# Home service robot: a wheeled robot with two arms

## Who needs it
Our support crews take a helper robot into clients' homes to fetch, hold and hand over household things. Our own workshop builds it and our technicians repair it on site with hand tools. We need 2 a year.

## Getting about
- Indoor floors, thresholds of 10 mm and ramps of 5°
- Moves sideways and turns on the spot between furniture
- At least 0.7 m/s, and stops within 0.3 m
- Base within 500 x 700 mm; passes a doorway 700 mm clear
- Never taller than 1.9 m; at most 45 kg, for two people to lift into a van

## Handling
- 1 kg on each hand's mounting face, gripper included
- Works from 600 to 1,200 mm high, up to 450 mm beyond its own front edge
- Changes working height by 600 mm within 8 s
- Stands on a 5° ramp with both arms raised, stretched and loaded
- The camera follows the hands at every height, turns 50° each way and looks 40° down

## Safety and power
- A standing adult can stop all motion by hand
- Arms and load stay up when power fails
- Senses obstacles near the floor on all four sides
- 24 V battery, 2 hours of mixed work, charged without opening the robot

## Must fit
- Our grippers: four M2.5 screws on a 22 mm circle, 17 mm pilot
- Our laptop: 376 x 264 mm, 2.2 kg, carried open
- Camera bar: 276 mm wide, 0.44 kg, two M4 threads 70 mm apart
- Laser scanner: 60 mm square foot, M3 threads on a 40 mm square, clear view over 270°
- Two 4 inch speakers, so that it can talk to the client

The designer's answer:

The hardest case is both arms raised, stretched forward and holding 1 kg each. It sets the wheelbase, the lift and the joints, so I start there.

## Keeping it on its wheels

Sideways travel rules out two driven wheels and castors. Three evenly spaced omni wheels would do it, and within 500 mm of width they stand on a radius of about 220 mm. I estimate that in the worst pose the mass centre stands 635 mm high and 102 mm ahead of the base's centre. With one wheel in front, the nearest edge of their support triangle is then (220 - 102) / 2 = 59 mm away, or 5.3°, which leaves almost nothing beyond the 5° ramp. Four 150 mm mecanum wheels, 434 mm apart lengthwise and 402 mm across, leave 115 mm to the front axle: atan(115/635) = 10°. The battery, 3.55 kg, goes over the rear axle to help.

Each wheel has a 24 V gearmotor in line with it. Two motors 131 mm long just fit across the base, with 2 mm between their backs. The wheel hangs on a 12 mm steel axle in two 6001 bearings, so the motor only turns it. With the robot on two diagonal wheels, one carries 39 x 9.81 / 2 = 191 N. At 23 mm overhang that is 4.4 N m, and the slanted rollers' side thrust adds up to 8 N m at the motor's peak: 73 MPa in the axle, where C45 bears well over 100 in rotating bending. With the arms stretched at 45 kg, climbing a 10 mm threshold takes 45 x 9.81 x 319 / 434 / 2 x 0.037 = 6.0 N m at a front wheel, against 2.7 rated and 8 peak.

The base is a 3 mm floor plate, eight posts, two bulkheads and a 10 mm aluminium deck frame. An acrylic band and deck lie on top. The scanner stands at the front of the deck with the mast in its blind quarter. Eight infrared rangers look out through the panels.

## A lift that stays put

Arms and head share one carriage, so the camera keeps its height above the hands. With both loads I estimate it at 13 kg, or 130 N.

A self-locking screw is the obvious lift. For 600 mm in 8 s a Tr16 x 4 would turn at 1,125 rpm, which it can do, but its nut is about 28 mm across. That would push the arms some 15 mm further forward, toward the side on which the robot tips. A rack 10 mm high fits between mast and carriage. I use a rack of module 2 and a 32-tooth pinion on a worm gearmotor. The pinion needs 130 x 0.032 = 4.2 N m and has 6 rated. At 30 rpm it climbs 100 mm/s, and the worm holds without power. A printed guard fills both nips of the pinion and runs on round its front, where fingers would otherwise reach the teeth; the motor plate closes the other side.

The mast is an 80 x 20 mm profile with a 15 mm steel rail on each narrow side and three ball blocks on each rail. The stretched arms put about 37 N m on the carriage, or 37 + 79 x 0.78 = 99 N m if the hands catch under a shelf hard enough to tip the robot. Over the 290 mm between outer blocks that is 340 N, shared by two rails whose blocks are rated 11.4 kN each. Polyurethane buffers in the mast's slots end the travel, and limit switches act 15 mm earlier.

The lift could tip the robot if the hands caught under a shelf. About 69 N there would raise the rear wheels at 39 kg, or 79 N at 45 kg. The driver therefore trips at the motor's rated current: 188 - 130 = 58 N. It allows more only for the first 0.1 s, to free the worm. A tilt sensor backs the lift off as well.

## Arms that do not carry their own weight

A stretched arm weighs about 2 kg and loads its shoulder with 1 x 9.81 x 0.66 + 6.3 = 13 N m. A shoulder on a horizontal axis would have to hold that all day, and the bus servo I can fit stalls at 8.4 N m. With vertical shoulder, elbow and wrist axes the bearings carry the weight and the lift does the raising.

The links are 252 and 230 mm long, and the tool face lies 178 mm beyond the wrist axis: 660 mm in all. Bringing the stretched arm to 60°/s in half a second takes 0.7 x 2.1 = 1.5 N m at the shoulder, against 1.7 rated. A 5° slope adds 13 x sin 5° = 1.1 N m, briefly over the rating but far under the 8.4 at stall. The elbow needs about 0.7 N m and the wrist 0.2, each against 1.2.

If a hand lands on a table while the lift goes down, the carriage's 130 N can rest on it: 130 x 0.66 - 13 = 73 N m at the shoulder. A servo placed in the pivot and held on both sides would take some 1,600 N at each end in its plastic case. So each of these three joints turns on a 15 mm shaft of 7075 in two 6902 bearings, 47 mm apart at the shoulder: 1,550 N each, against a static rating of about 2,250. The servo sits 99.5 mm back, inside the yoke or the link, and drives by a 10 mm AT5 belt, 1:1. At stall the belt pulls 8.4 / 0.0207 = 406 N, only 4% under its 424, so the servo's torque limit must be set below stall. A small bearing on a bridge takes that pull off the servo's output.

The carriage's 130 N could also crush a client's fingers, so a load cell at the lift motor must raise the lift again when weight leaves the pinion; how it takes the pinion's load has to be worked out, and its setting tested.

Roll and pitch are driven directly. Pitch holds 1 kg at the tool face with 0.5 N m of its rated 1.2, so gripper and load together must have their mass centre within about 70 mm of the face. The head uses the same kind of servo to tilt. A smaller one pans it, with two 6805 bearings carrying the weight.

## Wires through turning joints

The shoulder turns 180°, the elbow 240° and the wrist 200°. A loose loop at each would catch on furniture. A flat ribbon, 0.6 x 8 mm, instead coils like a clock spring in a drum round each upper bearing. It runs from tap to tap, and each servo has its own lead, so no current passes through one servo to the next. One loom hangs behind the mast in a loop that the lift takes up. No two kinds of plug along the arms and carriage fit each other's sockets.

Two latching stop buttons on top of the mast open the main contactor. The wheel drivers keep their logic supply, brake on a ramp into a resistor and then short the motors.

## Making two a year

No part justifies a mould. Arm layers and yoke are milled from 6061 plate, with bearing seat, dowel hole and slot cut in one set-up. Base plates are laser cut and drilled in jigs, and panels are cut and bent from 1.5 mm 5052. Shafts are turned. Covers, head shell and ribbon anchors are printed in PETG. The visor is drawn hot over a simple form. Motors, servos, rails, belts, wheels and all electronics but our own controller board are bought.

The base goes together first, then the mast with its rails and rack, then panels, decks and wheels. Carriage and head follow. Each arm is built on the bench from the wrist inward and arrives with the yoke. In service a belt lies under one printed cover, the arm fuses face rearward on the yoke, and the battery slides out behind the rear panel. A joint servo is slower to change, because its fork must be opened.

## Against the brief

- Footprint: met, about 452 x 695 mm with the feet.
- Doorway: met, about 550 mm wide with the arms straight ahead. With the elbows out it can be about 1 m.
- Height: met, about 1.70 m with the lift up and the head tilted back.
- Mass: to be weighed. The estimate is 37 kg; the thick deck and steel rails could add about 5 kg, which leaves little under 45. The feet, the pinion's guard and its motor plate take 0.4 kg of those 45 - 37 - 5 = 3 kg, so the brakes and all else still missing must fit into the other 2.6 kg.
- Sideways travel and turning: met by the wheels.
- Speed and stopping: met with the lift low and the arms folded, 0.86 m/s and 0.864² / (2 x 2) = 0.19 m, if the drivers react within (0.3 - 0.19) / 0.864 = 0.13 s, which is to be tested.
- Thresholds: to be tested. There is no suspension, so a wheel may lift on uneven floor.
- Standing on a ramp: met by estimate, 10° against 5°.
- Driving on a ramp: 45 x 9.81 x sin 5° x 0.075 / 4 = 0.7 N m a wheel is well within the 2.7 rated, but the lift must come down first, which the controller has yet to enforce. Raised and stretched, the robot tips forward at 9.81 x 115 / 635 = 1.8 m/s², and a 5° slope plus braking at 1 m/s² exceeds that. On the level the controller holds it to 0.4 m/s and 1 m/s² in that pose. A client leaning on the hands with 69 N would tip it too, so two feet, aluminium bars under the front posts with rubber pads, reach 80 mm ahead of the front, which leaves 555 - 80 = 475 mm of reach. Where a 5° ramp begins, the floor rises 163 x tan 5° = 14 mm between the front axle and their tips, so the pads stand 20 mm up, which clears a 10 mm threshold as well. The robot therefore rocks forward by atan(20 / 163) = 7° before they bear. Its mass centre is then 201 mm behind their tips and a raised, stretched hand 632 mm ahead of them, so that hand bears 39 x 9.81 x 201 / 632 = 122 N before the robot tips over them, or 140 N at 45 kg. A client who leans harder still tips it, and whether the swing alone can carry it over has to be tested. With the lift low a hand bears more, though less than the 45 x 9.81 x (380 - 102) / 475 = 258 N that it would without the rocking. That is 258 x 0.66 + 13 = 183 N m on a shoulder laid out for 73, or up to 3,900 N on each bearing, more than it bears. Each hand therefore needs a mount that gives way under 122 / 2 = 61 N, so that leaning on both neither tips the robot nor breaks an arm. It has to be worked out, and the arm tested with it.
- Payload: met in torque at every joint, within the 70 mm above. The roll servo's output has no second support and also carries up to 9.81 x 0.16 = 1.6 N m of bending, 130 x 0.088 = 11 N m if the hand lands on a table, or 258 x 0.088 = 23 N m if a client leans on it. In its 8 mm shaft that is 460 MPa, too much for plain steel; the yielding mount must cut it to 61 x 0.088 = 5 N m, and the output is still to be tested.
- Working height: met, hand axis from 532 to 1,339 mm between the limit switches. It cannot pick things off the floor.
- Reach: met, 475 mm beyond the feet.
- Change of height: met, 600 mm in about 6 s.
- Camera: met, 60° each way and 45° down.
- Stop: met for a standing adult. At 1.5 m the buttons are high for someone seated. A third must join their circuit within a seated client's reach, clear of the arms; its place has to be worked out.
- Power failure: met for the lift. Whether the pitch and roll gears hold a loaded hand is to be tested. The wheels have no brake and may creep on a ramp. Each needs one that a spring closes when power fails; with 2 mm behind the motors, its place has to be worked out.
- Obstacle sensing: met on all four sides only for things taller than about 60 mm that stand in a beam, with three rangers at each end and one on each side. They sit at the panels' lower edge, because higher up, behind the battery, they would miss anything under about 180 mm. A 5° ramp meets their beams 60 / tan 5° = 686 mm beyond its foot, so the controller heeds only what is within 500 mm. Missed for anything lower, which passes under the beams, and for what stands between them. More rangers must close the gaps, some of them slanted across the wheels, where no panel reaches down; how many has to be tested, and each needs an input on our board.
- Battery: 24 V and the outside charging socket are met. Two hours allows at most 480 / 2 = 240 W on average; to be tested.
- Hand-tool service: met for belts, servos, fuses and battery; pressed bearings and the ribbons, which are potted in their anchors, go back to the workshop. The workshop keeps spare units with these already in them, to be bolted in on site.
- Parts to be fitted: met. The tool plate has four M2.5 threads on a 22 mm circle and a 17 mm recess, the shelf measures 388 x 282 mm, the camera's holes are 70 mm apart and the scanner's on a 40 mm square, with mast and laptop inside its blind 90°. The speakers have 93 mm openings.

One more weak spot is mine. The mast is only 20 mm deep in the direction in which the arms bend it, so the sag at the hands must be measured.

The model that follows has no brakes, load cell, yielding hand mounts, third button or further rangers yet. I hold its release until they are in.

design.py (build123d, millimetres) builds the pieces and their assembly, and ends with product, the parts list, where each made piece names the folder of its shop programs. Its other words: bodies: what moves as one, the first standing still; joins: how the copies of a body hold; joints: a tree, each at 0 in the pose drawn; stops: copies that meet at the end of a range; couples: gears, screws, belts and cables; rolls: how it runs on the floor; cables: drawn only; order: each copy with the way it comes from, and how far; show: about six seconds of the product at work; along: threaded on before the wire is fixed; yearly: how many are made in a year; spec: the ratings, loads, sizes and flows of such a product; drives: what moves each axis; tools: tool points with their payload. Part 1 of 5:

FILE: design.py
"""Home service robot: mecanum base, lift mast, two SCARA arms and a pan-tilt head. It faces -y; its left side is +x."""

import math
from collections import defaultdict, namedtuple
from functools import cache

from build123d import *


# ---------------------------------------------------------------- fasteners
CLEAR = {2: 2.4, 2.5: 2.9, 3: 3.4, 4: 4.5, 5: 5.5}  # ISO 273 clearance holes
PITCH = {2: 0.4, 2.5: 0.45, 3: 0.5, 4: 0.7, 5: 0.8}
SINK = {2.5: 5.7, 3: 6.8, 4: 9.1}  # countersinks for ISO 10642 heads
SEAT_PRESS, AXLE_PRESS = 0.014, 0.01  # the bearings' fits: N6 in aluminium, m5 on the axles
SEAM = (0.6, 0.4)  # width and depth of the seams between shells
WASHER_T, CLINCH_HOLE = 0.5, 4.2  # both for M3
BUTTON_SEAT = (8.5, 2.3)  # counterbore for an ISO 7380 M4 head
DOWEL, DOWEL_DEEP, DOWEL_PRESS, LEAD_IN = (6, 12), 7, 0.02, 0.3  # ISO 2338 m6, half in each piece: pressed into one, H7 in the other
DOWEL_SLOT = (6.02, 6.52)  # width and length of the seat for each plate's second dowel
MOTOR_SHAFT, MOTOR_KEY, MOTOR_KEY_DEEP, MOTOR_KEYWAY, MOTOR_KEY_TOP = 10, (3, 16), 1.8, 3.02, 6.4  # DIN 6885 A 3 x 3 x 16 in all five gear motors
# Screws in the drives, joints and rails are set with medium thread locker.

# ---------------------------------------------------------------- base
DECK_W, DECK_L, DECK_R, LAYER = 390, 600, 35, 10
FRAME_Z = 220
BAND_Z, DECK_Z, DECK_TOP = FRAME_Z + LAYER, FRAME_Z + 2 * LAYER, FRAME_Z + 3 * LAYER
RING, SEAM_Y = 20, -33
BAND_SIDE, BAND_SIDE_YS = 12, ((-255, 2), (32, 148))  # the red band is narrower inside, between its screws
FLOOR_Z, FLOOR_T, FLOOR_WINDOWS = 48, 3, ((-289, -145), (192, 289))  # thickness, and ends of the front and rear windows
FLOOR_TOP = FLOOR_Z + FLOOR_T
UNIT_WINDOW, BOARD_WINDOW = (64, 28), (76, 56)  # in the floor, under the units that stand away from the mast
WELL_X, WELL_Y, SIDE_X, END_Y = 160, 131, 194, DECK_L / 2
CORNER_T, PLATE_T, COVER_Z = 4, 6, 149
COVER_TOP = COVER_Z + PLATE_T
POST = 12  # posts
POST_X, POST_YS = WELL_X - CORNER_T - POST / 2, (WELL_Y + POST / 2, END_Y - POST / 2)
POSTS = [(sx * POST_X, sy * y) for sx in (-1, 1) for sy in (-1, 1) for y in POST_YS]
FOOT, FOOT_YS = (18, 13), (-380, -WELL_Y)  # width and thickness, and ends, of the two bars that keep the robot from tipping forward
FOOT_PAD, FOOT_PAD_Y = (18, 15, 6), -371  # width, height and what is left under the screw's head; it stands 20 above the floor
PANEL_T, PANEL_R, PANEL_LIP = 1.5, 3, 18
PANEL_ZS, CORNER_ZS = (69, 133, 197), (76, 126)
WELL_SCREW_X, WELL_SCREW_YS = 148, (175, 256)
COVER_SCREW_X = 70
RANGER_Z, RANGER_PITCH, RANGER_SIDE_Y, RANGER_HOLES = 60, 111, -72, 37
DECK_ROW = [(-137.5 + 55 * k, END_Y - RING / 2) for k in range(6)]
DECK_SIDE_X = 183
FRONT_SCREWS = [(x, -y) for x, y in DECK_ROW]
REAR_SCREWS = DECK_ROW + [(s * DECK_SIDE_X, y) for s in (-1, 1) for y in (214, 268)]
SPEAKER_X, SPEAKER_Y, SPEAKER_CUT, SPEAKER_PITCH = 91, -216, 93, 81.5
SCANNER_Y, SCANNER_PITCH, SCANNER_LEAD_Y = -242, 40, -175
SWITCH_AT, SWITCH_PITCH = (120, -92), 44
BATTERY, BATTERY_Y = (270, 124, 58), 224  # over the rear axle, against the weight of the arms
TRAY_T, TRAY_W, TRAY_LIP, TRAY_PITCH = 2, 312, 12, (298, 100)
TRAY_TOP = COVER_TOP + TRAY_T
CLAMP_L, CLAMP_LIP, CLAMP_GAP = 114, 20, 1.5
FOAM, FOAM_FITTED, FOAM_Y = (14, 20, 4), 2.9, -35  # two short pads near the front let the pack go with about 45 N
STRAP, STRAP_Z, STRAP_LOOP = (15, 1), 38, (90, 11)
BUMPER, BUMPER_X, BUMPER_Z = (20, 14), 55, 177
CHARGE_AT, CHARGE_HOLE = (110, 120), 16.2  # GX16 socket in the rear panel
LAPTOP_LEAD, PLUG_HOLE = (-160, 100), 18  # passes a USB plug
SHELF_T, SHELF_H, SHELF_YS, SHELF_FOOT = 2, 76, (5, 287), 22
FRONT_LEG_X, SIDE_LEG_YS = 126, (133, 194)
SHELF_SCREWS = [(s * DECK_SIDE_X, y) for s in (-1, 1) for y in (SHELF_YS[0] + 12, sum(SIDE_LEG_YS) / 2)]
LAPTOP_W, LAPTOP_L, LAPTOP_T, LAPTOP_Y, LID_L, LID_LEAN, PAD_T = 376, 264, 14, 23, 258, 19, 1
LID_STOP, LID_STOP_AT = (12, 12), (-20, 575)  # keeps the lid out of the lift's way

# ---------------------------------------------------------------- wheel drives, measured outward from the well's wall
WHEEL_R, WHEEL_X, WHEEL_Y = 75, 201, 217
ROLLERS, ROLLER_R, ROLLER_END_R, ROLLER_L = 15, 9.2, 6.5, 52
AXLE_D, AXLE_HEAD_D, AXLE_ZS = 12, 20, (-22, -4.5, -3.5, 53.5)  # axle and all that carries it
AXLE_SOCKET, AXLE_KEYWAY_L, AXLE_TAP = 15, 13.5, 13
KEY_Z, KEY, KEY_DEEP = 40, (4, 16), 2.5  # DIN 6885 A 4 x 4 x 16
WHEEL_BEARING = (12, 28, 8, 17.1)  # 6001: bore, outside, width, inner ring
SPIGOT_D, FLANGE_D, FLANGE_T, BARREL_D, BARREL_Z, HOUSING_BORE = 34, 68, 7, 38, 22, 24
SLEEVE_D, SLEEVE_BORE, SLEEVE_L = 16, 12.2, BARREL_Z - AXLE_ZS[2] - 2 * WHEEL_BEARING[2]
DRIVE_PITCH, SPACER_L, MOTOR_PLATE, MOTOR_PLATE_T = (32, 44), 20, (46, 58), 4
MOTOR_Z = -CORNER_T - SPACER_L - MOTOR_PLATE_T
MOTOR_PCD, MOTOR_BOSS, MOTOR_L, MOTOR_SHAFT_L, MOTOR_KEY_Z = 32, 25, 131, 20, 11

# ---------------------------------------------------------------- mast and lift
MAST_W, MAST_D, MAST_Y, MAST_TOP = 80, 20, -77, 1510
MAST_FRONT, MAST_BACK = MAST_Y - MAST_D / 2, MAST_Y + MAST_D / 2
MAST_CELLS, MAST_CORE, MAST_TAP = (-30, -10, 10, 30), 4.2, 16
SLOT_W, SLOT_LIP, SLOT_ROOM, SLOT_DEEP, SLOT_TAPER = 6.2, 1.8, 11, 6, 2.4  # slot 6 of the 20 series
GUSSET_X, GUSSET_L, GUSSET_H, GUSSET_ZS, GUSSET_YS, GUSSET_T = 20, 45, 95, (105, 135), (14, 36), 8
RAIL, RAIL_Z, RAIL_SINK = 15, 240, 5.3
RAIL_HOLES = [278 + 60 * k for k in range(21)]
NUT_L, NUT_W, NUT_DEEP, NUT_RIB = 10, 5.8, 3.1, 1.3  # hammer nuts for slot 6
BLOCK_W, BLOCK_H, BLOCK_L, BLOCK_ZS = 34, 28, 61, (668, 878, 958)
BLOCK_SCREW_X, BLOCK_PITCH, BLOCK_TAP, CAP_SCREWS = 52, 18, 5, [(-11, 21), (11, 21)]  # M4 x 5 at 18 in the flank of a side-mounting block
BLOCK_FLOAT = 4.8  # in these holes each block finds its rail, 0.4 either way, before its screws are tightened
LIFT_RANGE = [-353.5, 483.5]  # from buffer to buffer
DOG_X, DOG_Z, DOG_L, DOG_FIN, DOG_FOOT = MAST_CELLS[2], 695, 30, (4.5, 12), (15, 6)  # two dogs behind the carriage plate run in the slots beside the rack
DOG_SCREWS = [(8.5, y) for y in (-8, 8)]
STOP_W, STOP_L, STOP_PITCH, BUFFER_L = SLOT_DEEP, 30, 20, 12  # bars and buffers lie flush in those slots, two at each end
STOP_ZS = [DOG_Z + end + s * (DOG_L / 2 + BUFFER_L + STOP_L / 2) for end, s in zip(LIFT_RANGE, (-1, 1))]
STOP_SCREWS = [(s * DOG_X, z + k * STOP_PITCH / 2) for z in STOP_ZS for s in (-1, 1) for k in (-1, 1)]
MODULE, PINION_TEETH, BACKLASH, RACK, PINION_Z = 2, 32, 0.2, 10, 796
TOOTH_PITCH, PINION_R = math.pi * MODULE, MODULE * PINION_TEETH / 2
PINION_Y = MAST_FRONT - RACK + MODULE - PINION_R
PINION_HUB_D, PINION_HUB_L, PINION_SET_Z, PINION_RECESS = 22, 11, -8.5, (51, 6)
LIFT_SHAFT_L, LIFT_KEY_Z = 22, 12
GUARD_XS, GUARD_ZS, GUARD_GAP, GUARD_SCREWS = (-9.3, 10, 19), (746, 834.5), 2, [(14.5, 756), (14.5, 824)]
GUARD_WEDGE, GUARD_CHEEK, GUARD_HOOD, GUARD_MOUTH, GUARD_WALL = 16, 14, 45, 52, 2  # how far each stands off the carriage plate, the height left for the mesh, and the shroud's thickness
RACK_SCREWS = [PINION_Z + (0.5 + 20 * k) * TOOTH_PITCH for k in range(-4, 6)]
RACK_FIRST = (PINION_Z - RAIL_Z) % TOOTH_PITCH  # the middle of the lowest gap
RACK_GAPS = int((MAST_TOP - RAIL_Z - RACK_FIRST) / TOOTH_PITCH + 0.5)
MAST_CROSS_HOLES = {CLEAR[4]: [(s * GUSSET_X, z) for s in (-1, 1) for z in (*GUSSET_ZS, FRAME_Z + LAYER / 2)], CLEAR[3]: [(0, z) for z in RACK_SCREWS] + STOP_SCREWS}
WORM_FACE_X, WORM_HOLES = -18, [(a, b) for a in (-15, 15) for b in (-35, 13)]
WORM_SCREW_ZS = (PINION_Z - 25, PINION_Z - 3, PINION_Z + 20)
CARRIAGE_W, CARRIAGE_FRONT, CARRIAGE_ZS = 120, MAST_Y - BLOCK_W / 2 - PLATE_T, (652, 669, 1080)
CARRIAGE_SLOT_XS, CARRIAGE_SLOT_ZS, RACK_GAP, RACK_GAP_ZS = (38, 52), (897, 949), 14, (740, 1031)
CLIP_ZS, CLIP_T, CLIP_SCREWS = (972, 999), 5, [(x, z) for x in (-35, 35) for z in (978.5, 992.5)]
MAGNET_AT, REED_LEAD = (-30, 720), 15  # the switches lie so far ahead of the buffers, and the lift stops in 6
REED_ZS = [MAGNET_AT[1] + end - s * REED_LEAD for end, s in zip(LIFT_RANGE, (-1, 1))]
BUTTON_X, BUTTON_Y, BUTTON_Z, BUTTON_HOLE, BRACKET_T = 30, -33, MAST_TOP + 5, 22.3, 3
BUTTON_PLATE_W, BUTTON_PLATE_BACK, BUTTON_SCREW_Z = 112, -11, BUTTON_Z - 22
LOOM_D, LOOM_CLIP_X, LOOM_CLIP_REACH, LOOM_CLIP_T, LOOM_CLIP_ZS = 10, MAST_CELLS[2], 21, 1.5, (420, 760, 1105)
LOOM_ARM_X, LOOM_ARM_T, LOOM_ARM_ZS, LOOM_ARM_SCREWS = -100, 4, (1027, 1053), [(-51, 1033), (-51, 1047)]
LOOM_ARM_CLIPS, LOOM_LOOP_Z = ((70, 1032), (-35, 1048)), 845  # the loop's legs stand 15 diameters apart
BLOCK_TOP_PITCH, CROSS_BAR = 26, 18

# ---------------------------------------------------------------- servos: output along +z, tail toward -x
Servo = namedtuple("Servo", "head tail width depth horn pcd screw holes seat grams torque amps")
LARGE = Servo(14, 51, 40, 42, 28, 22, 2.5, (10.5, -43.5, 15.5), 36, 153, 8.4, 2.6)
MEDIUM = Servo(14, 47, 40, 37, 28, 22, 2.5, (10.5, -43.5, 15.5), 36, 126, 6.0, 2.1)
SMALL = Servo(12, 39, 36, 32, 22, 16, 2, (8.5, -35.5, 14.5), 32, 72, 2.5, 0.9)
SERVO_COVER, HORN_Z, IDLER_T, TAIL_PITCH = 4, 8, 4, (22, 24)
SOCKET_X, SOCKET_Y, SOCKET_DEEP, SOCKET_PITCH = -22, 8, 7, 7.5  # two sockets in each servo's back
# Keyed, latching plugs. Of any two, one is thicker or longer than the other's socket: servo 4 poles 3 A, arm trunk 4 poles 10 A,
# lift motor with encoder 6 poles 5 A, camera 6 poles for USB and 12 V.
SERVO_PLUG, TRUNK_PLUG, MOTOR_PLUG, CAMERA_PLUG = (5, 12.5), (6.5, 11), (8, 10), (9, 9)

# ---------------------------------------------------------------- yoke and arms
SHOULDER, YOKE_R, YOKE_Z = (215, -197), 56, 850
WEB_FRONT, WEB_END, WEB_H, WEB_STEP_X, WEB_SKIRT = -164, 176, 40, 102, 6
YOKE_INNER_X, YOKE_KNEE_X, YOKE_PLATE_T, YOKE_CASE_T = 52, 129, 15, 30
YOKE_BELT_ANGLE = 143  # from the shoulder to its servo
YOKE_BOLTS = [(67, -150), (67, -109), (112, -108), (168, -143)]
YOKE_DOWELS = [(62, -120), (167, -131)]
YOKE_SCREWS = [(81, -107), (260, -178), (215, -246), (138, -183)]
YOKE_SPOKE, YOKE_SPOKE_W = ((174, -129), (225, -167)), 19  # left solid in each top plate, from the web's end to the drum
WEB_GATE = (76, 98)
WEB_SCREWS = [(s * x, z) for s in (-1, 1) for x, z in ((18, 879), (18, 844), (30, 855))]
WEB_POCKET_XS, WEB_WALLS, WEB_MIDDLE = (3, 50), (4, 6), -133
Link = namedtuple("Link", "length bow plate half height nose")  # between pivots, sagitta, plates' length, core's half width and height
UPPER = Link(252, 29, 151, 27, 39, ((176, -10), (206, 12), (186, 60)))
FORE = Link(230, -21, 160, 30, 38, ((146, 14), (183, 2), (196, -12), (182, -56)))
LINK_R, TOP_T, CASE_T, LID_T = 30, 12, 20, 10
WALL, PLATE_WALL, SKIN, COVER_SKIN, CEILING, THIN_CEILING = 2.5, 2, 1.5, 1.6, 4, (120, 2.5)  # a leg is thinner within this diameter round its pivot
BOLT_SIDE, FRONT_BOLT_BACK, DOWEL_SIDES, DOWEL_STEP, BOSS_R = 22, 77, (18, 16), 10, 5.5
DRUM_R, DRUM_GATE, DRUM_Z, DRUM_DEEP = 26.5, 9, 5.5, TOP_T - SKIN  # the ribbon's room round each upper bearing, where it coils like a clock spring
RIBBON, RIBBON_SLIT, COIL_TURNS = (0.6, 8), 0.9, 4  # two laminated flat cables 0.3 x 8 on each other; four to five turns with the joint in mid-range
LEAD_SLOT, LEAD_SLOT_R, WRIST_LEAD_ANGLE, PLUG_NOTCH = (11, 18), 18.5, 90, (22, 21)  # ways for the plugs
ANCHOR_PLAY, HUB_ANCHOR_T, HUB_ANCHOR_SCREW, HUB_ANCHOR_SLIT_R = 0.2, 2.2, (14, 14), 17.6  # the ribbon's inner end
DRUM_ANCHOR, DRUM_ANCHOR_SCREW, DRUM_ANCHOR_BOSS = (10, 9.8), (41, 7.5), (8, 4)  # its outer end: length and height, screw, the boss and its depth in the plate
BUS_TAP, BUS_TAP_X, WRIST_TAP_X = (15, 24, 22), -62.5, 35.5
TAP_HATCH, TAP_NOTCH, WRIST_LID_X = (19, 25), (7.5, 26), 20  # the way to each tap from below, and its leads' way up
BRACE_W, BRACE_ANGLE, HUB_SKIN, HUB_SKIN_X = 4, -90, 4, 26  # a second rib and a thicker skin: the hub bears a hand that presses with 130 N, when the robot rocks
HUB_R, HUB_BOSS_D, HUB_BOSS_H, RIB_W, RIB_ANGLE, CROSS_Z = 12, 19, 0.45, 12, 135, 31
CORE_LID_T, CORE_LID_DEEP, CORE_LID_INSET, RIB_SCREW_R = 1, 3, 1.2, 19
JOINT_BEARING, BEARING_BOSS_R, BEARING_LIP, BEARING_BOSS_T = (15, 28, 7, 19.2), 16.5, 24, 8.5  # 6902
SHAFT_D, SHAFT_PLAY, SHAFT_TOP, SHAFT_RECESS, PIVOT_HOLE = 15, 0.02, 49.5, (32, 8, 18), 16
SHAFT_KEY, SHAFT_KEY_Z, SHAFT_KEY_DEEP, HUB_KEYWAY, HUB_KEY_TOP = (5, 20), 15, 3, 5.02, 9.8  # DIN 6885 A 5 x 5 x 20
BELT_PITCH, BELT_TEETH, BELT_W, BELT_CENTRES = 5, 26, 10, 99.5  # 10 AT5/330 on two 26-tooth pulleys: 424 N on 12 teeth, 406 N at a shoulder's stall
BELT_BACK, BELT_TOOTH, FLANK = 1.5, (2.5, 1.2), 25
PULLEY_R = BELT_PITCH * BELT_TEETH / math.tau - 0.61
TENSION_D, TENSION_LIFT, ECCENTRIC_D, ECCENTRIC_THROW = 26, 7, 10, 2  # inside the loop; takes up belts of 329.5 to 330.6
ECCENTRIC_L, ECCENTRIC_HEAD, TENSION_L, TENSION_PLAY = 12.5, (14, 2.5), 12.1, 0.1
TENSION_Y = PULLEY_R + TENSION_LIFT - BELT_TOOTH[1] - TENSION_D / 2
COVER_POST, HORN_PILOT = (56, -8), 1.5
PULLEY_ZS, PULLEY_FLANGE_D, GROOVE_W, GROOVE_R = (-21, -10), 44, 3.6, 1.25  # grooves with round bottoms
PULLEY_BEARING, PULLEY_RECESS = (8, 16, 5, 10.6), (28, -19)  # a 688 in the belt's plane takes the pull off the servo
BRIDGE_FEET, BRIDGE_ZS, BRIDGE_W, BRIDGE_POST, BRIDGE_SEAT = (28.5, -45), (-27.5, -22.5), 13, 12, (8, 6)
PIN_SHANK, PIN_JOURNAL, PIN_PRESS = (6, 7.5), (PULLEY_BEARING[0] - SHAFT_PLAY, 7), 0.025  # pressed into the bridge up to its step; it slides into the 688
PULLEY_SPACER = (13, 15.9, 4.9)  # between the 688's outer ring and the horn
BLOCK_REACH, BLOCK_HEIGHT, BLOCK_WALL, ROLL_Z = 53, 37, 9.5, 19
FORK_T, FORK_W, FORK_REACH, FORK_NUTS = 2, 30, 30, [(x, y) for x in (-3, 9) for y in (-15, 15)]
FORK_GAP = HORN_Z + MEDIUM.depth + IDLER_T
TOOL_PLATE, TOOL_T, TOOL_PILOT = (32, 33), 3, (17, 1)
POSE = {"left": (-43, -126.5, 61, -10, 60), "right": (-41.5, -127.5, 65.5, -8, 43)}
HANDS = {"left": 1, "right": -1}

# ---------------------------------------------------------------- neck and head
NECK_Z, NECK_W, NECK_T, NECK_SCREWS = 1031, 54, 5, [(x, z) for x in (-15, 15) for z in (1049, 1069)]
PAN_Y, TILT_Y, TILT_Z = -155, -240, 1100
PAN_Z = NECK_Z + NECK_T + SMALL.depth
PAN_BEARING, PAN_HOUSING_D, PAN_COLLAR, PAN_SPIGOT = (25, 37, 7, 28.8), 43, (28.5, 2.5), (10, 3)  # two 6805 carry the head
PAN_SEAT_TOP = HORN_Z + 2 * PAN_BEARING[2]
PAN_HUB_TOP, PAN_SINK, PAN_WINDOW = PAN_SEAT_TOP + PAN_COLLAR[1], (5.2, 2.5), (15, 8)
HEAD_Y, HEAD_BACK, HEAD_TOP, HEAD_WALL, CROWN_T = -231, -205, 1168, 3.2, 5
HEAD_PROFILE = [(80, HEAD_TOP), (80, 1132), (75, 1096), (63, 1064), (47, 1040), (27, 1020), (0, 1010)]
VISOR_BACK, VISOR_TOP, VISOR_T, VISOR_LIP = -250, 1155, 1.8, 5
HEAD_LIP, HEAD_LEAD, HEAD_SEAT = (100, 21), (-32, -222), 4.5
CHIN_NOTCH, CHIN_NOTCH_Y = (18, 30), -244  # it clears the pan drive at full tilt and any pan
CAMERA_Y, CAMERA_SCREW_X = -275, 35

BOARD, BOARD_T, BOARD_PITCH, BOARD_AT, BOARD_LIFT = (100, 80), 1.6, (92, 72), (-62, 75), 5
Unit = namedtuple("Unit", "bought size terminals grams finish spots")
UNITS = {
    "Fuse box": Unit("fuse box 32 V with stud terminals and minus bar, 50 A main fuse, 5 A branch fuse and 7.5 A charge fuse", (96, 40, 30), 7, 90, "black plastic", [(150, 73, 90)]),
    "Contactor": Unit("DC contactor 100 A with stud terminals, 12 V 3 W coil", (84, 40, 45), 4, 190, "black plastic", [(150, -20, 90)]),
    "Drive fuse block": Unit("fuse block 32 V 100 A with stud terminals and minus bar, three 20 A fuses, one of 25 A and one of 10 A", (96, 44, 30), 7, 110, "black plastic", [(-158, 50, 90)]),
    "Sensor converter": Unit("DC-DC converter 24 V to 12 V 5 A, finned case", (96, 50, 22), 6, 90, "aluminium", [(-148, -75, 90)]),
    "Motor driver": Unit("regenerative two-channel motor driver 24 V 2 x 15 A with encoder inputs, current limits, speed ramps, 12 V logic supply and stop input, serial", (96, 44, 18), 5, 60, "green plastic", [(x, 68, 90) for x in (13, 59, 105)]),
    "Loom terminal": Unit("plug-in terminal block for a hybrid cable, 30 A, with USB socket", (100, 36, 20), 6, 40, "grey plastic", [(105, -102, 0)]),
    "Amplifier": Unit("audio amplifier 12 V 2 x 15 W with USB input", (70, 40, 16), 4, 35, "blue plastic", [(75, -5, 0)]),
    "USB hub": Unit("powered USB hub 12 V, 4 ports", (110, 40, 18), 6, 90, "black plastic", [(-66, 0, 0)]),
    "Brake chopper": Unit("shunt regulator for a 24 V drive rail, set to 29.3 V, with 4.7 ohm 50 W brake resistor", (76, 34, 20), 1, 60, "aluminium", [(-88, 167, 0)]),
    "Tilt sensor": Unit("inertial sensor module 5 V, three-axis gyro and accelerometer, SPI", (44, 24, 12), 1, 10, "black plastic", [(22, 167, 0)]),
}
BUS_HUB, BUS_HUB_X, HUB_FUSE = (48, 22, 36), -98, (11, 4, 2)
ARM_SOCKETS = [(plug, (15, 6.5 + SOCKET_PITCH * k)) for k, plug in enumerate((SERVO_PLUG, TRUNK_PLUG) * 2)]  # in its front: left shoulder and arm, right shoulder and arm
NECK_SOCKETS = [(plug, (x, BUS_HUB[1] / 2)) for plug, x in ((CAMERA_PLUG, -18), (SERVO_PLUG, -9), (SERVO_PLUG, -2))]  # on top: camera, tilt, pan
LIFT_SOCKET = (14, BUS_HUB[1] / 2)  # underneath, in the open behind the yoke
RANGER_PLUGS = [(-35 + 10 * k, 32) for k in range(8)]
BOARD_PLUGS = {"supply": (-36, -32), "coil": (-27, -32), "stop": (-18, -32), "limits": (-5, -32), "drivers": (12, -32), "bus": (30, -32), "tilt": (18, 4), "usb": (-41, 8)}


# ================================================================ features that many pieces share
UP = (Align.CENTER, Align.CENTER, Align.MIN)
DOWN = (Align.CENTER, Align.CENTER, Align.MAX)
CUT = Mode.SUBTRACT


def grid(a, b, x=0, y=0):
    return [(x + i * a / 2, y + j * b / 2) for i in (-1, 1) for j in (-1, 1)]


def polar(r, angle):
    return r * math.cos(math.radians(angle)), r * math.sin(math.radians(angle))


def bolt_circle(d, count=4, start=45):
    return [polar(d / 2, start + 360 * k / count) for k in range(count)]


def level(z, way=1):
    """The plane at height z, in which x and y stay as they are; holes go in against `way`."""
    return lambda x, y: Plane((x, y, z), x_dir=(1, 0, 0), z_dir=(0, 0, way))


def facing_x(x, way=1):
    return lambda y, z: Plane((x, y, z), x_dir=(0, 1, 0), z_dir=(way, 0, 0))


def facing_y(y, way=1):
    return lambda x, z: Plane((x, y, z), x_dir=(1, 0, 0), z_dir=(0, way, 0))


def radial(r, angle):
    return lambda _, z: Plane((*polar(r, angle), z), x_dir=(0, 0, 1), z_dir=(*polar(1, angle), 0))


def holes(face, spots, d, depth):
    with Locations(*[face(*spot).location for spot in spots]):
        Cylinder(d / 2, depth, align=DOWN, mode=CUT)


def tapped(face, spots, d, depth, pitches=3):
    """Blind threads, drilled some pitches deeper."""
    holes(face, spots, d, depth)
    holes(face, spots, d - PITCH[d], depth + pitches * PITCH[d])


def countersunk(face, spots, d, depth, bore=None, wider=0):
    top, bore = SINK[d] + wider, bore or CLEAR[d]
    holes(face, spots, bore, depth)
    with Locations(*[face(*spot).location for spot in spots]):
        Cone(bore / 2, top / 2, (top - bore) / 2, align=DOWN, mode=CUT)


def counterbored(face, spots, d, depth, seat):
    holes(face, spots, d, depth)
    holes(face, spots, *seat)


def reamed(face, spots, d, depth):
    """Holes for dowels, with a lead-in."""
    holes(face, spots, d, depth)
    with Locations(*[face(*spot).location for spot in spots]):
        Cone(d / 2, d / 2 + LEAD_IN, LEAD_IN, align=DOWN, mode=CUT)


def sockets(face, spots, angle=0, plug=SERVO_PLUG):
    """Two cut corners key each one."""
    x, y, depth = plug[0] / 2, plug[1] / 2, SOCKET_DEEP
    outline = Rot(0, 0, angle) * polygon([(-x, -y), (x - 1.5, -y), (x, 1.5 - y), (x, y - 1.5), (x - 1.5, y), (-x, y)])
    for spot in spots:
        extrude(face(*spot) * outline, amount=-depth, mode=CUT)


def slab(sketch, z0, z1, mode=Mode.ADD):
    extrude(Plane.XY.offset(z0) * sketch, amount=z1 - z0, dir=(0, 0, 1), mode=mode)


def disc(d, z0, z1, mode=Mode.ADD, at=(0, 0)):
    with Locations((*at, z0)):
        Cylinder(d / 2, z1 - z0, align=UP, mode=mode)


def brick(x0, x1, y0, y1, z0, z1, mode=Mode.ADD):
    with Locations(((x0 + x1) / 2, (y0 + y1) / 2, (z0 + z1) / 2)):
        Box(abs(x1 - x0), abs(y1 - y0), abs(z1 - z0), mode=mode)


def polygon(points, radii=0):
    """A polygon whose corners are rounded, all alike or each by its own radius."""
    radii = radii if isinstance(radii, list) else [radii] * len(points)
    face = Face(Wire.make_polygon([(*p, 0) for p in points]))
    face = face if face.normal_at().Z > 0 else -face
    for point, r in zip(points, radii):
        if r:
            face = face.fillet_2d(r, [face.vertices().sort_by_distance((*point, 0))[0]])
    return face


def rect(x0, x1, y0, y1, r=0):
    return polygon([(x0, y0), (x1, y0), (x1, y1), (x0, y1)], r)


def window(size, r=0):
    return rect(-size[0] / 2, size[0] / 2, -size[1] / 2, size[1] / 2, r)


def circle(d, at=(0, 0)):
    return Face(Wire.make_circle(d / 2, Plane((*at, 0))))


def slot(a, b, width):
    with BuildSketch(mode=Mode.PRIVATE) as shape:
        SlotCenterPoint(((a[0] + b[0]) / 2, (a[1] + b[1]) / 2), b, width)
    return shape.face()


def both_sides(half):
    """The outline whose half at +x is given from bottom to top."""
    return half + [(-x, y) for x, y in half[::-1]]


def inset(face, by):
    inner = Face(face.outer_wire().offset_2d(-by))
    return inner if inner.normal_at().Z > 0 else -inner


def less(face, *others):
    return max(face.cut(*others).faces(), key=lambda f: f.area)


def joined(face, *others):
    return face.fuse(*others).clean().faces()[0]


def swept(centres, r):
    """The pocket that a cutter of radius r leaves when its centre covers `centres`."""
    pocket, islands = inset(centres, -r), [inset(Face(wire), r) for wire in centres.inner_wires()]
    return less(pocket, *islands) if islands else pocket


def bent(points, t, r):
    """The section of a sheet with square bends: `points` run along one face, and the metal lies to their left."""
    ways = [(Vector(b) - Vector(a)).normalized() for a, b in zip(points, points[1:])]
    lefts = [Vector(-w.Y, w.X) * t for w in ways]
    shifts = [lefts[0], *[a + b for a, b in zip(lefts, lefts[1:])], lefts[-1]]
    other = [(p[0] + s.X, p[1] + s.Y) for p, s in zip(points, shifts)]
    turns = [a.cross(b).Z > 0 for a, b in zip(ways, ways[1:])]
    return polygon(points + other[::-1], [0, *[r + t * left for left in turns], 0, 0, *[r + t * (not left) for left in turns[::-1]], 0])


def along_x(section, x0, x1, mode=Mode.ADD):
    extrude(Plane.YZ.offset(x0) * section, amount=x1 - x0, dir=(1, 0, 0), mode=mode)


def along_y(section, y0, y1, mode=Mode.ADD):
    extrude(Plane.XZ.offset(-y0) * section, amount=y1 - y0, dir=(0, 1, 0), mode=mode)


def turned(points, mode=Mode.ADD):
    revolve(Plane.XZ * polygon(points), Axis.Z, mode=mode)


def handed(hand):
    if hand < 0:
        mirror(about=Plane.XZ, mode=Mode.REPLACE)


# ================================================================ standard parts
SCREWS = {"Cap": "ISO4762", "Button": "ISO7380", "Flat": "ISO10642", "Set": "ISO4026"}
CAP_HEAD, BUTTON_HEAD = {2: 3.8, 2.5: 4.5, 3: 5.5, 4: 7, 5: 8.5}, {2.5: 4.7, 3: 5.7, 4: 7.6, 5: 9.5}


@cache
def make_screw(kind, d, length):
    r, tip = d / 2, 0.12 * d
    if kind == "Cap":
        head, top = [(r, 0), (CAP_HEAD[d] / 2, 0), (CAP_HEAD[d] / 2, 0.9 * d), (CAP_HEAD[d] / 2 - 0.1 * d, d)], d
    elif kind == "Button":
        head, top = [(r, 0), (BUTTON_HEAD[d] / 2, 0), (BUTTON_HEAD[d] / 2, 0.1 * d), (0.75 * d, 0.37 * d), (0.42 * d, 0.55 * d)], 0.55 * d
    elif kind == "Flat":
        head, top = [(r, -0.62 * d), (1.12 * d, 0)], 0
    else:
        head, top = [(r, 0)], 0
    with BuildPart() as screw:
        turned([(0, -length), (r - tip, -length), (r, tip - length), *head, (0, top)])
        with BuildSketch(Plane.XY.offset(top)):
            RegularPolygon({"Cap": 0.4, "Set": 0.25}.get(kind, 0.32) * d, 6, major_radius=False)
        extrude(amount=-0.42 * d, mode=CUT)
    return screw.part


def make_ring(bore, outside, length):
    with BuildPart() as ring:
        disc(outside, 0, length)
        disc(bore, 0, length, CUT)
    return ring.part


def make_inner_ring(bearing):
    return make_ring(bearing[0], bearing[3], bearing[2])


def make_outer_ring(bearing):
    _, outside, width, inner = bearing
    with BuildPart() as ring:
        disc(outside, 0, width)
        disc(inner + 0.1, 0, width, CUT)
        for z in (0, width - 0.3):  # the shields lie below the faces
            disc(outside - 4, z, z + 0.3, CUT)
    return ring.part


def key_outline(size, at=0):
    width, length = size
    return slot((0, at - (length - width) / 2), (0, at + (length - width) / 2), width)


def make_key(size):
    with BuildPart() as key:
        slab(Rot(0, 0, 90) * key_outline(size), 0, size[0])
        ends = key.faces().sort_by(Axis.Z)
        chamfer(ends[0].edges() + ends[-1].edges(), 0.2)
    return key.part


def make_slot_nut():
    """The slot runs along x; two round corners let it turn a quarter, and the other two stop it."""
    half, long, corners = NUT_W / 2, NUT_L / 2, [0.45 * NUT_W, 0] * 2
    with BuildPart() as nut:
        along_x(polygon(both_sides([(long - 1, -NUT_DEEP), (long, 1 - NUT_DEEP), (long, 0)])), -half, half)
        slab(rect(-half, half, -long, long, corners), -NUT_DEEP, 0, Mode.INTERSECT)
        slab(rect(-half, half, -half, half, corners), 0, NUT_RIB)
        disc(4, -NUT_DEEP, NUT_RIB, CUT)
    return nut.part


def make_lock_nut():
    with BuildPart() as nut:
        slab(polygon(bolt_circle(6.35, 6, 0)), 0, 2.4)
        turned([(0, 2.4), (2.6, 2.4), (2.2, 4), (0, 4)])
        disc(3, 0, 4, CUT)
    return nut.part


def make_clinch_nut():
    with BuildPart() as nut:
        disc(6.3, 0, 1.5)
        disc(CLINCH_HOLE, -0.9, 0)
        disc(3, -0.9, 1.5, CUT)
    return nut.part


def make_dowel(size):
    d, length = size
    with BuildPart() as dowel:
        disc(d, 0, length)
        chamfer(dowel.edges().filter_by(GeomType.CIRCLE), d / 10)
    return dowel.part


def make_magnet():
    with BuildPart() as magnet:
        disc(6, 0, 3)
    return magnet.part


# ================================================================ base
def unit_screws(name, spot):
    x, y, angle = spot
    dx, dy = polar(UNITS[name].size[0] / 2 - 4, angle)
    return [(x - dx, y - dy), (x + dx, y + dy)]


UNIT_SCREWS = [hole for name, unit in UNITS.items() for spot in unit.spots for hole in unit_screws(name, spot)]
BOARD_SCREWS = grid(*BOARD_PITCH, *BOARD_AT)
TRAY_SCREWS = grid(*TRAY_PITCH, y=BATTERY_Y)
GUSSET_SCREWS = [(s * GUSSET_X, MAST_BACK + y) for s in (-1, 1) for y in GUSSET_YS]
WELL_SCREWS = [(sx * WELL_SCREW_X, sy * y) for sx in (-1, 1) for sy in (-1, 1) for y in WELL_SCREW_YS]


def make_floor_plate():
    inner = WELL_X - CORNER_T
    with BuildPart() as plate:
        slab(polygon(both_sides([(inner, -END_Y), (inner, -WELL_Y), (SIDE_X, -WELL_Y), (SIDE_X, WELL_Y), (inner, WELL_Y), (inner, END_Y)])), 0, FLOOR_T)
        for x, y in grid(140, 2 * WHEEL_Y):  # air for the wheel motors
            slab(rect(x - 63, x + 63, *FLOOR_WINDOWS[y > 0], 12), 0, FLOOR_T, CUT)
        for x, y, angle in [spot for name in ("Motor driver", "Fuse box", "Drive fuse block") for spot in UNITS[name].spots]:
            slab(Pos(x, y) * Rot(0, 0, angle) * window(UNIT_WINDOW, 6), 0, FLOOR_T, CUT)
        slab(Pos(*BOARD_AT) * window(BOARD_WINDOW, 6), 0, FLOOR_T, CUT)
        top = level(FLOOR_T)
        holes(top, POSTS + GUSSET_SCREWS, CLEAR[4], FLOOR_T)
        holes(top, [(x, MAST_Y) for x in MAST_CELLS], CLEAR[5], FLOOR_T)
        holes(top, UNIT_SCREWS + BOARD_SCREWS, 3, FLOOR_T)
    return plate.part


def make_post():
    length = FRAME_Z - FLOOR_TOP
    with BuildPart() as post:
        Box(POST, POST, length, align=UP)
        tapped(level(0, -1), [(0, 0)], 4, 11.5)
        tapped(level(length), [(0, 0)], 4, 11.5)
        holes(facing_y(POST / 2), [(0, z - FLOOR_TOP) for z in PANEL_ZS], 3, POST)
        holes(facing_x(POST / 2), [(0, z - FLOOR_TOP) for z in CORNER_ZS], 4, POST)
    return post.part


def make_front_foot():
    """z = 0 lies under the floor plate. Its screws go on into two posts, which take the load."""
    width, thick = FOOT
    with BuildPart() as foot:
        slab(rect(-width / 2, width / 2, *FOOT_YS, [8, 8, 0, 0]), -thick, 0)
        holes(level(0), [(0, -y) for y in POST_YS], CLEAR[4], thick)
        tapped(level(-thick, -1), [(0, FOOT_PAD_Y)], 4, 8)
    return foot.part


def make_foot_pad():
    d, height, floor = FOOT_PAD
    with BuildPart() as pad:
        disc(d, -height, 0)
        counterbored(level(-height, -1), [(0, 0)], CLEAR[4], height, (9, height - floor))
    return pad.part


def make_bulkhead():
    with BuildPart() as wall:
        slab(rect(-SIDE_X, SIDE_X, FLOOR_TOP, FRAME_Z), 0, PLATE_T)
        for s in (-1, 1):  # windows
            for z0, z1 in ((FLOOR_TOP + 9, COVER_Z - 5), (COVER_TOP + 5, FRAME_Z - 8)):
                slab(rect(s * 5, s * 140, z0, z1, 8), 0, PLATE_T, CUT)
            tapped(facing_x(s * SIDE_X, s), [(z, PLATE_T / 2) for z in PANEL_ZS], 3, 8)
        spots = [(s * POST_X, z) for s in (-1, 1) for z in PANEL_ZS] + [(s * COVER_SCREW_X, COVER_Z + PLATE_T / 2) for s in (-1, 1)]
        holes(level(PLATE_T), spots, CLEAR[3], PLATE_T)
    return wall.part


def make_corner_plate():
    with BuildPart() as plate:
        slab(rect(WELL_Y, END_Y, FLOOR_Z, COVER_Z), 0, CORNER_T)
        top = level(CORNER_T)
        holes(top, [(WHEEL_Y, WHEEL_R)], SPIGOT_D + 0.3, CORNER_T)
        holes(top, grid(*DRIVE_PITCH[::-1], WHEEL_Y, WHEEL_R) + [(y, z) for y in POST_YS for z in CORNER_ZS], CLEAR[4], CORNER_T)
    return plate.part


def make_axle_cover():
    with BuildPart() as cover:
        slab(rect(-WELL_X, WELL_X, WELL_Y, END_Y), 0, PLATE_T)
        slab(rect(-131, 131, WELL_Y + 13, END_Y - 7, 10), 0, PLATE_T, CUT)
        slab(rect(-150, 150, BATTERY_Y - 42, BATTERY_Y + 42, 8), 0, PLATE_T, CUT)
        for x, y in POSTS[2:4] + POSTS[6:]:
            slab(rect(x - POST / 2 - 0.3, x + POST / 2 + 0.3, y - POST / 2 - 0.3, y + POST / 2 + 0.3), 0, PLATE_T, CUT)
        holes(level(PLATE_T), TRAY_SCREWS, 3, PLATE_T)
        tapped(facing_y(WELL_Y, -1), [(s * COVER_SCREW_X, PLATE_T / 2) for s in (-1, 1)], 3, 8)
    return cover.part


def make_battery_tray():
    front = -BATTERY[1] / 2 - TRAY_T - 0.3
    with BuildPart() as tray:
        along_x(bent([(front, TRAY_LIP), (front, 0), (BATTERY[1] / 2 - 2, 0)], TRAY_T, TRAY_T), -TRAY_W / 2, TRAY_W / 2)
        holes(level(TRAY_T), grid(*TRAY_PITCH), CLEAR[3], TRAY_T)
    return tray.part


def make_battery_clamp():
    side, top = BATTERY[0] / 2 + CLAMP_GAP, BATTERY[2] + FOAM_FITTED
    with BuildPart() as clamp:
        along_y(bent([(side - CLAMP_LIP, top), (side, top), (side, 0), (TRAY_W / 2, 0)], TRAY_T, TRAY_T), -CLAMP_L / 2, CLAMP_L / 2)
        holes(level(TRAY_T), grid(*TRAY_PITCH)[2:], CLEAR[3], TRAY_T)
    return clamp.part


def deck_outline():
    return rect(-DECK_W / 2, DECK_W / 2, -END_Y, END_Y, DECK_R)


def make_deck_frame():
    bay, side, end, step = POST_X - 9, DECK_W / 2 - RING, END_Y - 18, WELL_Y - 8
    with BuildPart() as frame:
        slab(deck_outline(), 0, LAYER)
        slab(polygon(both_sides([(bay, -end), (bay, -step), (side, -step), (side, MAST_BACK)]), 6), 0, LAYER, CUT)  # openings
        slab(rect(2 - WELL_X, WELL_X - 2, 6 - WELL_SCREW_YS[1], -6 - WELL_SCREW_YS[0], 6), 0, LAYER, CUT)
        slab(polygon(both_sides([(side, MAST_BACK + CROSS_BAR), (side, step), (bay, step), (bay, end)]), 6), 0, LAYER, CUT)
        countersunk(level(LAYER), POSTS, 4, LAYER)
        holes(level(LAYER), FRONT_SCREWS + REAR_SCREWS + SHELF_SCREWS + WELL_SCREWS, 3, LAYER)
        tapped(facing_y(MAST_BACK + CROSS_BAR), [(LOOM_CLIP_X, LAYER / 2)], 4, 8)
        tapped(facing_y(MAST_BACK, -1), [(s * GUSSET_X, LAYER / 2) for s in (-1, 1)], 4, 12)
    return frame.part


def make_red_band():
    with BuildPart() as band:
        slab(deck_outline(), 0, LAYER)
        slab(inset(deck_outline(), RING), 0, LAYER, CUT)
        for ys in BAND_SIDE_YS:
            slab(rect(BAND_SIDE - DECK_W / 2, DECK_W / 2 - BAND_SIDE, *ys, 6), 0, LAYER, CUT)
        holes(level(LAYER), FRONT_SCREWS + REAR_SCREWS + SHELF_SCREWS, CLEAR[3], LAYER)
    return band.part


SPEAKER_SCREWS = [spot for s in (-1, 1) for spot in grid(SPEAKER_PITCH, SPEAKER_PITCH, s * SPEAKER_X, SPEAKER_Y)]
SWITCH_SCREWS = [(SWITCH_AT[0], SWITCH_AT[1] + s * SWITCH_PITCH / 2) for s in (-1, 1)]


def make_front_deck():
    rail, rack, (sx, sy) = MAST_W / 2 + RAIL + 2, RACK / 2 + 2, SWITCH_AT
    with BuildPart() as deck:
        slab(less(deck_outline(), rect(-DECK_W, DECK_W, SEAM_Y - 0.2, DECK_L)), 0, LAYER)
        mast = both_sides([(rack, MAST_FRONT - RACK - 2), (rack, MAST_FRONT - 2), (rail, MAST_FRONT - 2), (rail, 0)])
        vents = [slot((-47, -114), (47, -114), 16), *[slot((sx + s * 36, -111), (sx + s * 36, -65), 13) for s in (-1, 1)], slot((sx - 13, -60), (sx + 13, -60), 8)]
        for opening in (polygon(mast), rect(sx - 20.5, sx + 20.5, sy - 13.5, sy + 13.5, 2), *vents):
            slab(opening, 0, LAYER, CUT)
        top = level(LAYER)
        holes(top, [(s * SPEAKER_X, SPEAKER_Y) for s in (-1, 1)], SPEAKER_CUT, LAYER)
        holes(top, SPEAKER_SCREWS, 4, LAYER)
        holes(top, grid(SCANNER_PITCH, SCANNER_PITCH, y=SCANNER_Y), CLEAR[3], LAYER)
        holes(top, [(0, SCANNER_LEAD_Y)], 10, LAYER)
        holes(top, [(0, SCANNER_Y)], PLUG_HOLE, LAYER)  # for the scanner's plugs, under its foot
        holes(top, FRONT_SCREWS, CLEAR[3], LAYER)
        tapped(level(0, -1), SWITCH_SCREWS, 3, 7, 2)
    return deck.part


def make_rear_deck():
    with BuildPart() as deck:
        slab(less(deck_outline(), rect(-DECK_W, DECK_W, -DECK_L, SEAM_Y)), 0, LAYER)
        holes(level(LAYER), [LAPTOP_LEAD], PLUG_HOLE, LAYER)
        holes(level(LAYER), REAR_SCREWS + SHELF_SCREWS, CLEAR[3], LAYER)
    return deck.part


def panel(u0, u1, bottom, lip, rangers=(), screws=()):
    """An upright sheet (x along it, y up, z outward) whose top edge is bent inward between the ends of `lip`."""
    root = FRAME_Z - PANEL_R - 2 * PANEL_T
    with BuildPart() as sheet:
        slab(rect(u0, u1, bottom, FRAME_Z), 0, PANEL_T)
        brick(lip[0] - PANEL_T, lip[1] + PANEL_T, root, FRAME_Z, 0, PANEL_T, CUT)
        along_x(bent([(FRAME_Z, PANEL_T - PANEL_LIP), (FRAME_Z, PANEL_T), (root, PANEL_T)], PANEL_T, PANEL_R), *lip)
        for u in rangers:
            slab(rect(u - 15, u + 15, RANGER_Z - 5.5, RANGER_Z + 5.5, 2), 0, PANEL_T, CUT)
            holes(level(PANEL_T), [(u + s * RANGER_HOLES / 2, RANGER_Z) for s in (-1, 1)], CLEAR[3], PANEL_T)
        for u in screws:
            holes(level(PANEL_T), [(u, z) for z in PANEL_ZS], CLEAR[3], PANEL_T)
    return sheet.part


def make_front_panel():
    half, lip = WELL_X + PANEL_T, POST_X - 9
    return panel(-half, half, FLOOR_Z, (-lip, lip), (-RANGER_PITCH, 0, RANGER_PITCH), (-POST_X, POST_X))


def make_rear_panel():
    with BuildPart() as sheet:
        add(make_front_panel())
        holes(level(PANEL_T), [(-CHARGE_AT[0], CHARGE_AT[1])], CHARGE_HOLE, PANEL_T)
    return sheet.part

def make_side_panel():
    half, lip, screw = WELL_Y + 2, WELL_Y - PLATE_T - 2, WELL_Y - PLATE_T / 2
    return panel(-half, half, FLOOR_Z, (-lip, lip), (RANGER_SIDE_Y,), (-screw, screw))


def make_well_panel():
    half, middle = (END_Y - WELL_Y) / 2, (END_Y + WELL_Y) / 2
    with BuildPart() as sheet:
        add(panel(-half, half, COVER_TOP, (POST + 2 - half, half - POST - 2)))
        holes(facing_y(FRAME_Z), [(y - middle, WELL_SCREW_X - WELL_X + PANEL_T) for y in WELL_SCREW_YS], CLEAR[3], PANEL_T)
    return sheet.part


def make_shelf():
    (front, back), t, h = SHELF_YS, SHELF_T, SHELF_H
    edge, root = SIDE_X - 3 * t, front + 3 * t
    with BuildPart() as shelf:
        slab(rect(-SIDE_X, SIDE_X, root, back, [0, 0, 10, 10]), h - t, h)
        along_x(bent([(root, h), (front, h), (front, h - 10)], t, t), -SIDE_X, SIDE_X)
        for s in (-1, 1):
            along_x(bent([(root, h), (front, h), (front, 0), (front + SHELF_FOOT, 0)], t, t), *sorted((s * FRONT_LEG_X, s * SIDE_X)))
            brick(s * edge, s * SIDE_X, SIDE_LEG_YS[0] - t, SIDE_LEG_YS[1] + t, h - t, h, CUT)
            leg = [(s * edge, h), (s * SIDE_X, h), (s * SIDE_X, 0), (s * (SIDE_X - SHELF_FOOT), 0)]
            along_y(bent(leg[::-s], t, t), *SIDE_LEG_YS)
            slab(rect(s * 10, s * 138, 40, 262, 15), h - t, h, CUT)  # air for the laptop
        holes(level(t), SHELF_SCREWS, CLEAR[3], t)
        holes(level(h), SHELF_SCREWS, 6, t)
    return shelf.part


# ================================================================ wheel drives
DRIVE_SCREWS = grid(*DRIVE_PITCH)


def make_bearing_housing():
    seat, width, start, lip = (WHEEL_BEARING[1] - SEAT_PRESS) / 2, WHEEL_BEARING[2], AXLE_ZS[2], HOUSING_BORE / 2
    with BuildPart() as housing:
        turned([(seat + 0.4, start), (SPIGOT_D / 2 - 0.5, start), (SPIGOT_D / 2, start + 0.5), (SPIGOT_D / 2, 0), (FLANGE_D / 2, 0), (FLANGE_D / 2, FLANGE_T),
                (BARREL_D / 2, FLANGE_T), (BARREL_D / 2, BARREL_Z - 0.5), (BARREL_D / 2 - 0.5, BARREL_Z), (seat + 0.4, BARREL_Z), (seat, BARREL_Z - 0.4),
                (seat, BARREL_Z - width), (lip, BARREL_Z - width), (lip, start + width), (seat, start + width), (seat, start + 0.4)])
        holes(level(FLANGE_T), DRIVE_SCREWS, 4, FLANGE_T)
    return housing.part


def make_bearing_sleeve():
    return make_ring(SLEEVE_BORE, SLEEVE_D, SLEEVE_L)


def make_axle():
    start, head, shoulder, end = AXLE_ZS
    r, head_r = (AXLE_D + AXLE_PRESS) / 2, AXLE_HEAD_D / 2
    with BuildPart() as axle:
        turned([(0, start), (head_r - 0.5, start), (head_r, start + 0.5), (head_r, head), (SLEEVE_D / 2, head), (SLEEVE_D / 2, shoulder), (r, shoulder), (r, end - 0.5), (r - 0.5, end), (0, end)])
        holes(level(start, -1), [(0, 0)], MOTOR_SHAFT, AXLE_SOCKET)
        brick(0, MOTOR_KEY_TOP, -MOTOR_KEYWAY / 2, MOTOR_KEYWAY / 2, start, start + AXLE_KEYWAY_L, CUT)
        tapped(level(end), [(0, 0)], 5, AXLE_TAP)
        along_x(key_outline(KEY, KEY_Z), AXLE_D / 2 - KEY_DEEP, r, CUT)
    return axle.part


def make_motor_plate():
    """Its screws are tightened last, when the shaft has centred the motor in the axle."""
    with BuildPart() as plate:
        slab(rect(-MOTOR_PLATE[0] / 2, MOTOR_PLATE[0] / 2, -MOTOR_PLATE[1] / 2, MOTOR_PLATE[1] / 2, 5), 0, MOTOR_PLATE_T)
        holes(level(MOTOR_PLATE_T), [(0, 0)], MOTOR_BOSS + 0.3, MOTOR_PLATE_T)
        holes(level(MOTOR_PLATE_T), bolt_circle(MOTOR_PCD, start=0) + DRIVE_SCREWS, CLEAR[4], MOTOR_PLATE_T)
    return plate.part


def make_wheel_motor():
    with BuildPart() as motor:
        turned([(0, -MOTOR_L), (19, -MOTOR_L), (19, -117), (20.9, -117), (20.9, -50), (21, -50), (21, 0), (MOTOR_BOSS / 2, 0), (MOTOR_BOSS / 2, 2.5), (0, 2.5)])
        disc(MOTOR_SHAFT + 0.06, -12, 2.5, CUT)
        holes(level(0), bolt_circle(MOTOR_PCD, start=0), 4, 8)
    return motor.part


def make_motor_shaft(length, key_z):
    with BuildPart() as shaft:
        disc(MOTOR_SHAFT - 0.02, -12, length)
        along_x(key_outline(MOTOR_KEY, key_z), MOTOR_SHAFT / 2 - MOTOR_KEY_DEEP, MOTOR_SHAFT, CUT)
    return shaft.part


def roller_frames(hand):
    return [Rot(0, 0, 360 * k / ROLLERS) * Plane((WHEEL_R - ROLLER_R, 0, 0), x_dir=(1, 0, 0), z_dir=(0, hand, 1)).location for k in range(ROLLERS)]


def make_wheel(hand):
    hub = BARREL_Z + WELL_X - WHEEL_X
    with BuildPart() as carrier:  # a roller's axle with the two tabs that hold it
        disc(4, -ROLLER_L / 2 - 1, ROLLER_L / 2 + 1)
        for s in (-1, 1):
            z0, z1 = sorted((s * (ROLLER_L / 2 + 0.3), s * (ROLLER_L / 2 + 1.8)))
            slab(joined(circle(11), rect(-15, 0, -5.5, 5.5)), z0, z1)
            disc(6.5, *sorted((s * (ROLLER_L / 2 + 1), s * (ROLLER_L / 2 + 4))))
    with BuildPart() as wheel:
        turned([(AXLE_D / 2 + 0.02, hub), (SLEEVE_D / 2, hub), (SLEEVE_D / 2, -13), (42, -13), (54, -21), (60.5, -21), (60.5, -19.5), (54.5, -19.5), (42.5, -11.5), (30, -11.5),
                (30, 11.5), (42.5, 11.5), (54.5, 19.5), (60.5, 19.5), (60.5, 21), (54, 21), (42, 13), (35, 13), (33, 18), (30, 20), (11, 20), (11, 13), (AXLE_D / 2 + 0.02, 13)])
        brick(0, AXLE_D / 2 + 1.8, -KEY[0] / 2 - 0.02, KEY[0] / 2 + 0.02, hub, 13, CUT)
        holes(level(20), bolt_circle(47.6, 6, 30), 5, 12)
        add([place * carrier.part for place in roller_frames(hand)])
    return wheel.part


def make_roller():
    with BuildPart() as roller:
        with BuildSketch(Plane.XZ):
            with BuildLine():
                rim = ThreePointArc((ROLLER_END_R, -ROLLER_L / 2), (ROLLER_R, 0), (ROLLER_END_R, ROLLER_L / 2))
                Polyline(rim @ 1, (2.05, ROLLER_L / 2), (2.05, -ROLLER_L / 2), rim @ 0)
            make_face()
        revolve(axis=Axis.Z)
    return roller.part


# ================================================================ bought units of the base
def make_battery():
    front = -BATTERY[1] / 2
    with BuildPart() as pack:
        Box(*BATTERY, align=UP)
        fillet(pack.edges(), 3)
        brick(CHARGE_AT[0] - 10, CHARGE_AT[0] + 10, front - 8, front, BATTERY[2] / 2 - 6, BATTERY[2] / 2 + 6)
    return pack.part


def make_battery_strap():
    """Webbing bonded round the pack, with a loop behind to pull it out by."""
    x, y, (width, thick), (span, reach) = BATTERY[0] / 2, BATTERY[1] / 2, STRAP, STRAP_LOOP
    inside = polygon(both_sides([(x, -y), (x, y), (span / 2, y), (span / 2 - reach, y + reach)]), [3, 3, 4, 4, 4, 4, 3, 3])
    with BuildPart() as strap:
        slab(less(inset(inside, -thick), inside), STRAP_Z, STRAP_Z + width)
    return strap.part


def make_battery_foam():
    with BuildPart() as foam:
        Box(*FOAM, align=DOWN)
    return foam.part


def make_bumper(size):
    d, height = size
    with BuildPart() as bumper:
        turned([(0, 0), (0, -height), (d / 2 - 2, -height), (d / 2, 0)])
    return bumper.part


def make_charge_socket():
    with BuildPart() as socket:
        turned([(0, -12), (5, -12), (5, -7.5), (8, -7.5), (8, -2.5), (9.5, -2.5), (9.5, 0), (8, 0), (8, 11.5), (6.6, 11.5), (6.6, 10), (0, 10)])
        holes(level(10), bolt_circle(7.6, 3, 30), 2.1, 9)
    return socket.part


def make_charge_nut():
    with BuildPart() as nut:
        slab(polygon(bolt_circle(20.8, 6, 0)), 0, 2)
        disc(16, 0, 2, CUT)
    return nut.part


def terminal_spots(name):
    (length, width, _), count = UNITS[name].size, UNITS[name].terminals
    return [((k - (count - 1) / 2) * (length - 20) / count, width / 2 - 6) for k in range(count)]


def make_unit(name):
    """A flange with two screw holes, a ribbed body and a row of terminals."""
    length, width, height = UNITS[name].size
    with BuildPart() as unit:
        slab(rect(-length / 2, length / 2, -width / 2, width / 2, 3), 0, 3)
        brick(9 - length / 2, length / 2 - 9, -width / 2, width / 2, 3, height - 6)
        for y in range(0, int(width) - 15, 6):
            brick(9 - length / 2, length / 2 - 9, y - width / 2, y + 2 - width / 2, height - 6, height)
        for x, y in terminal_spots(name):
            brick(x - 5, x + 5, y - 5, y + 5, height - 6, height)
        holes(level(3), [(s * (length / 2 - 4), 0) for s in (-1, 1)], CLEAR[3], 3)
    return unit.part


def make_main_switch():
    with BuildPart() as switch:
        slab(rect(-10, 10, -SWITCH_PITCH / 2 - 5, SWITCH_PITCH / 2 + 5, 3), -2, 0)
        brick(-19, 19, -12, 12, -26, 1)
        along_y(polygon([(-13, 1), (13, 1), (13, 6), (0, 3), (-13, 2)]), -8, 8)
        holes(level(0), [(0, s * SWITCH_PITCH / 2) for s in (-1, 1)], CLEAR[3], 2)
    return switch.part


def make_ranger():
    with BuildPart() as ranger:
        slab(slot((-RANGER_HOLES / 2, 0), (RANGER_HOLES / 2, 0), 7.5), -2.5, 0)
        brick(-14.7, 14.7, -6.5, 6.5, -12, 0)
        slab(rect(-14.5, 14.5, -4.5, 4.5, 2), 0, 1)
        holes(level(1), [(-9.5, 0), (8, 0)], 6.5, 0.6)
        holes(level(0), [(s * RANGER_HOLES / 2, 0) for s in (-1, 1)], 3.2, 2.5)
    return ranger.part
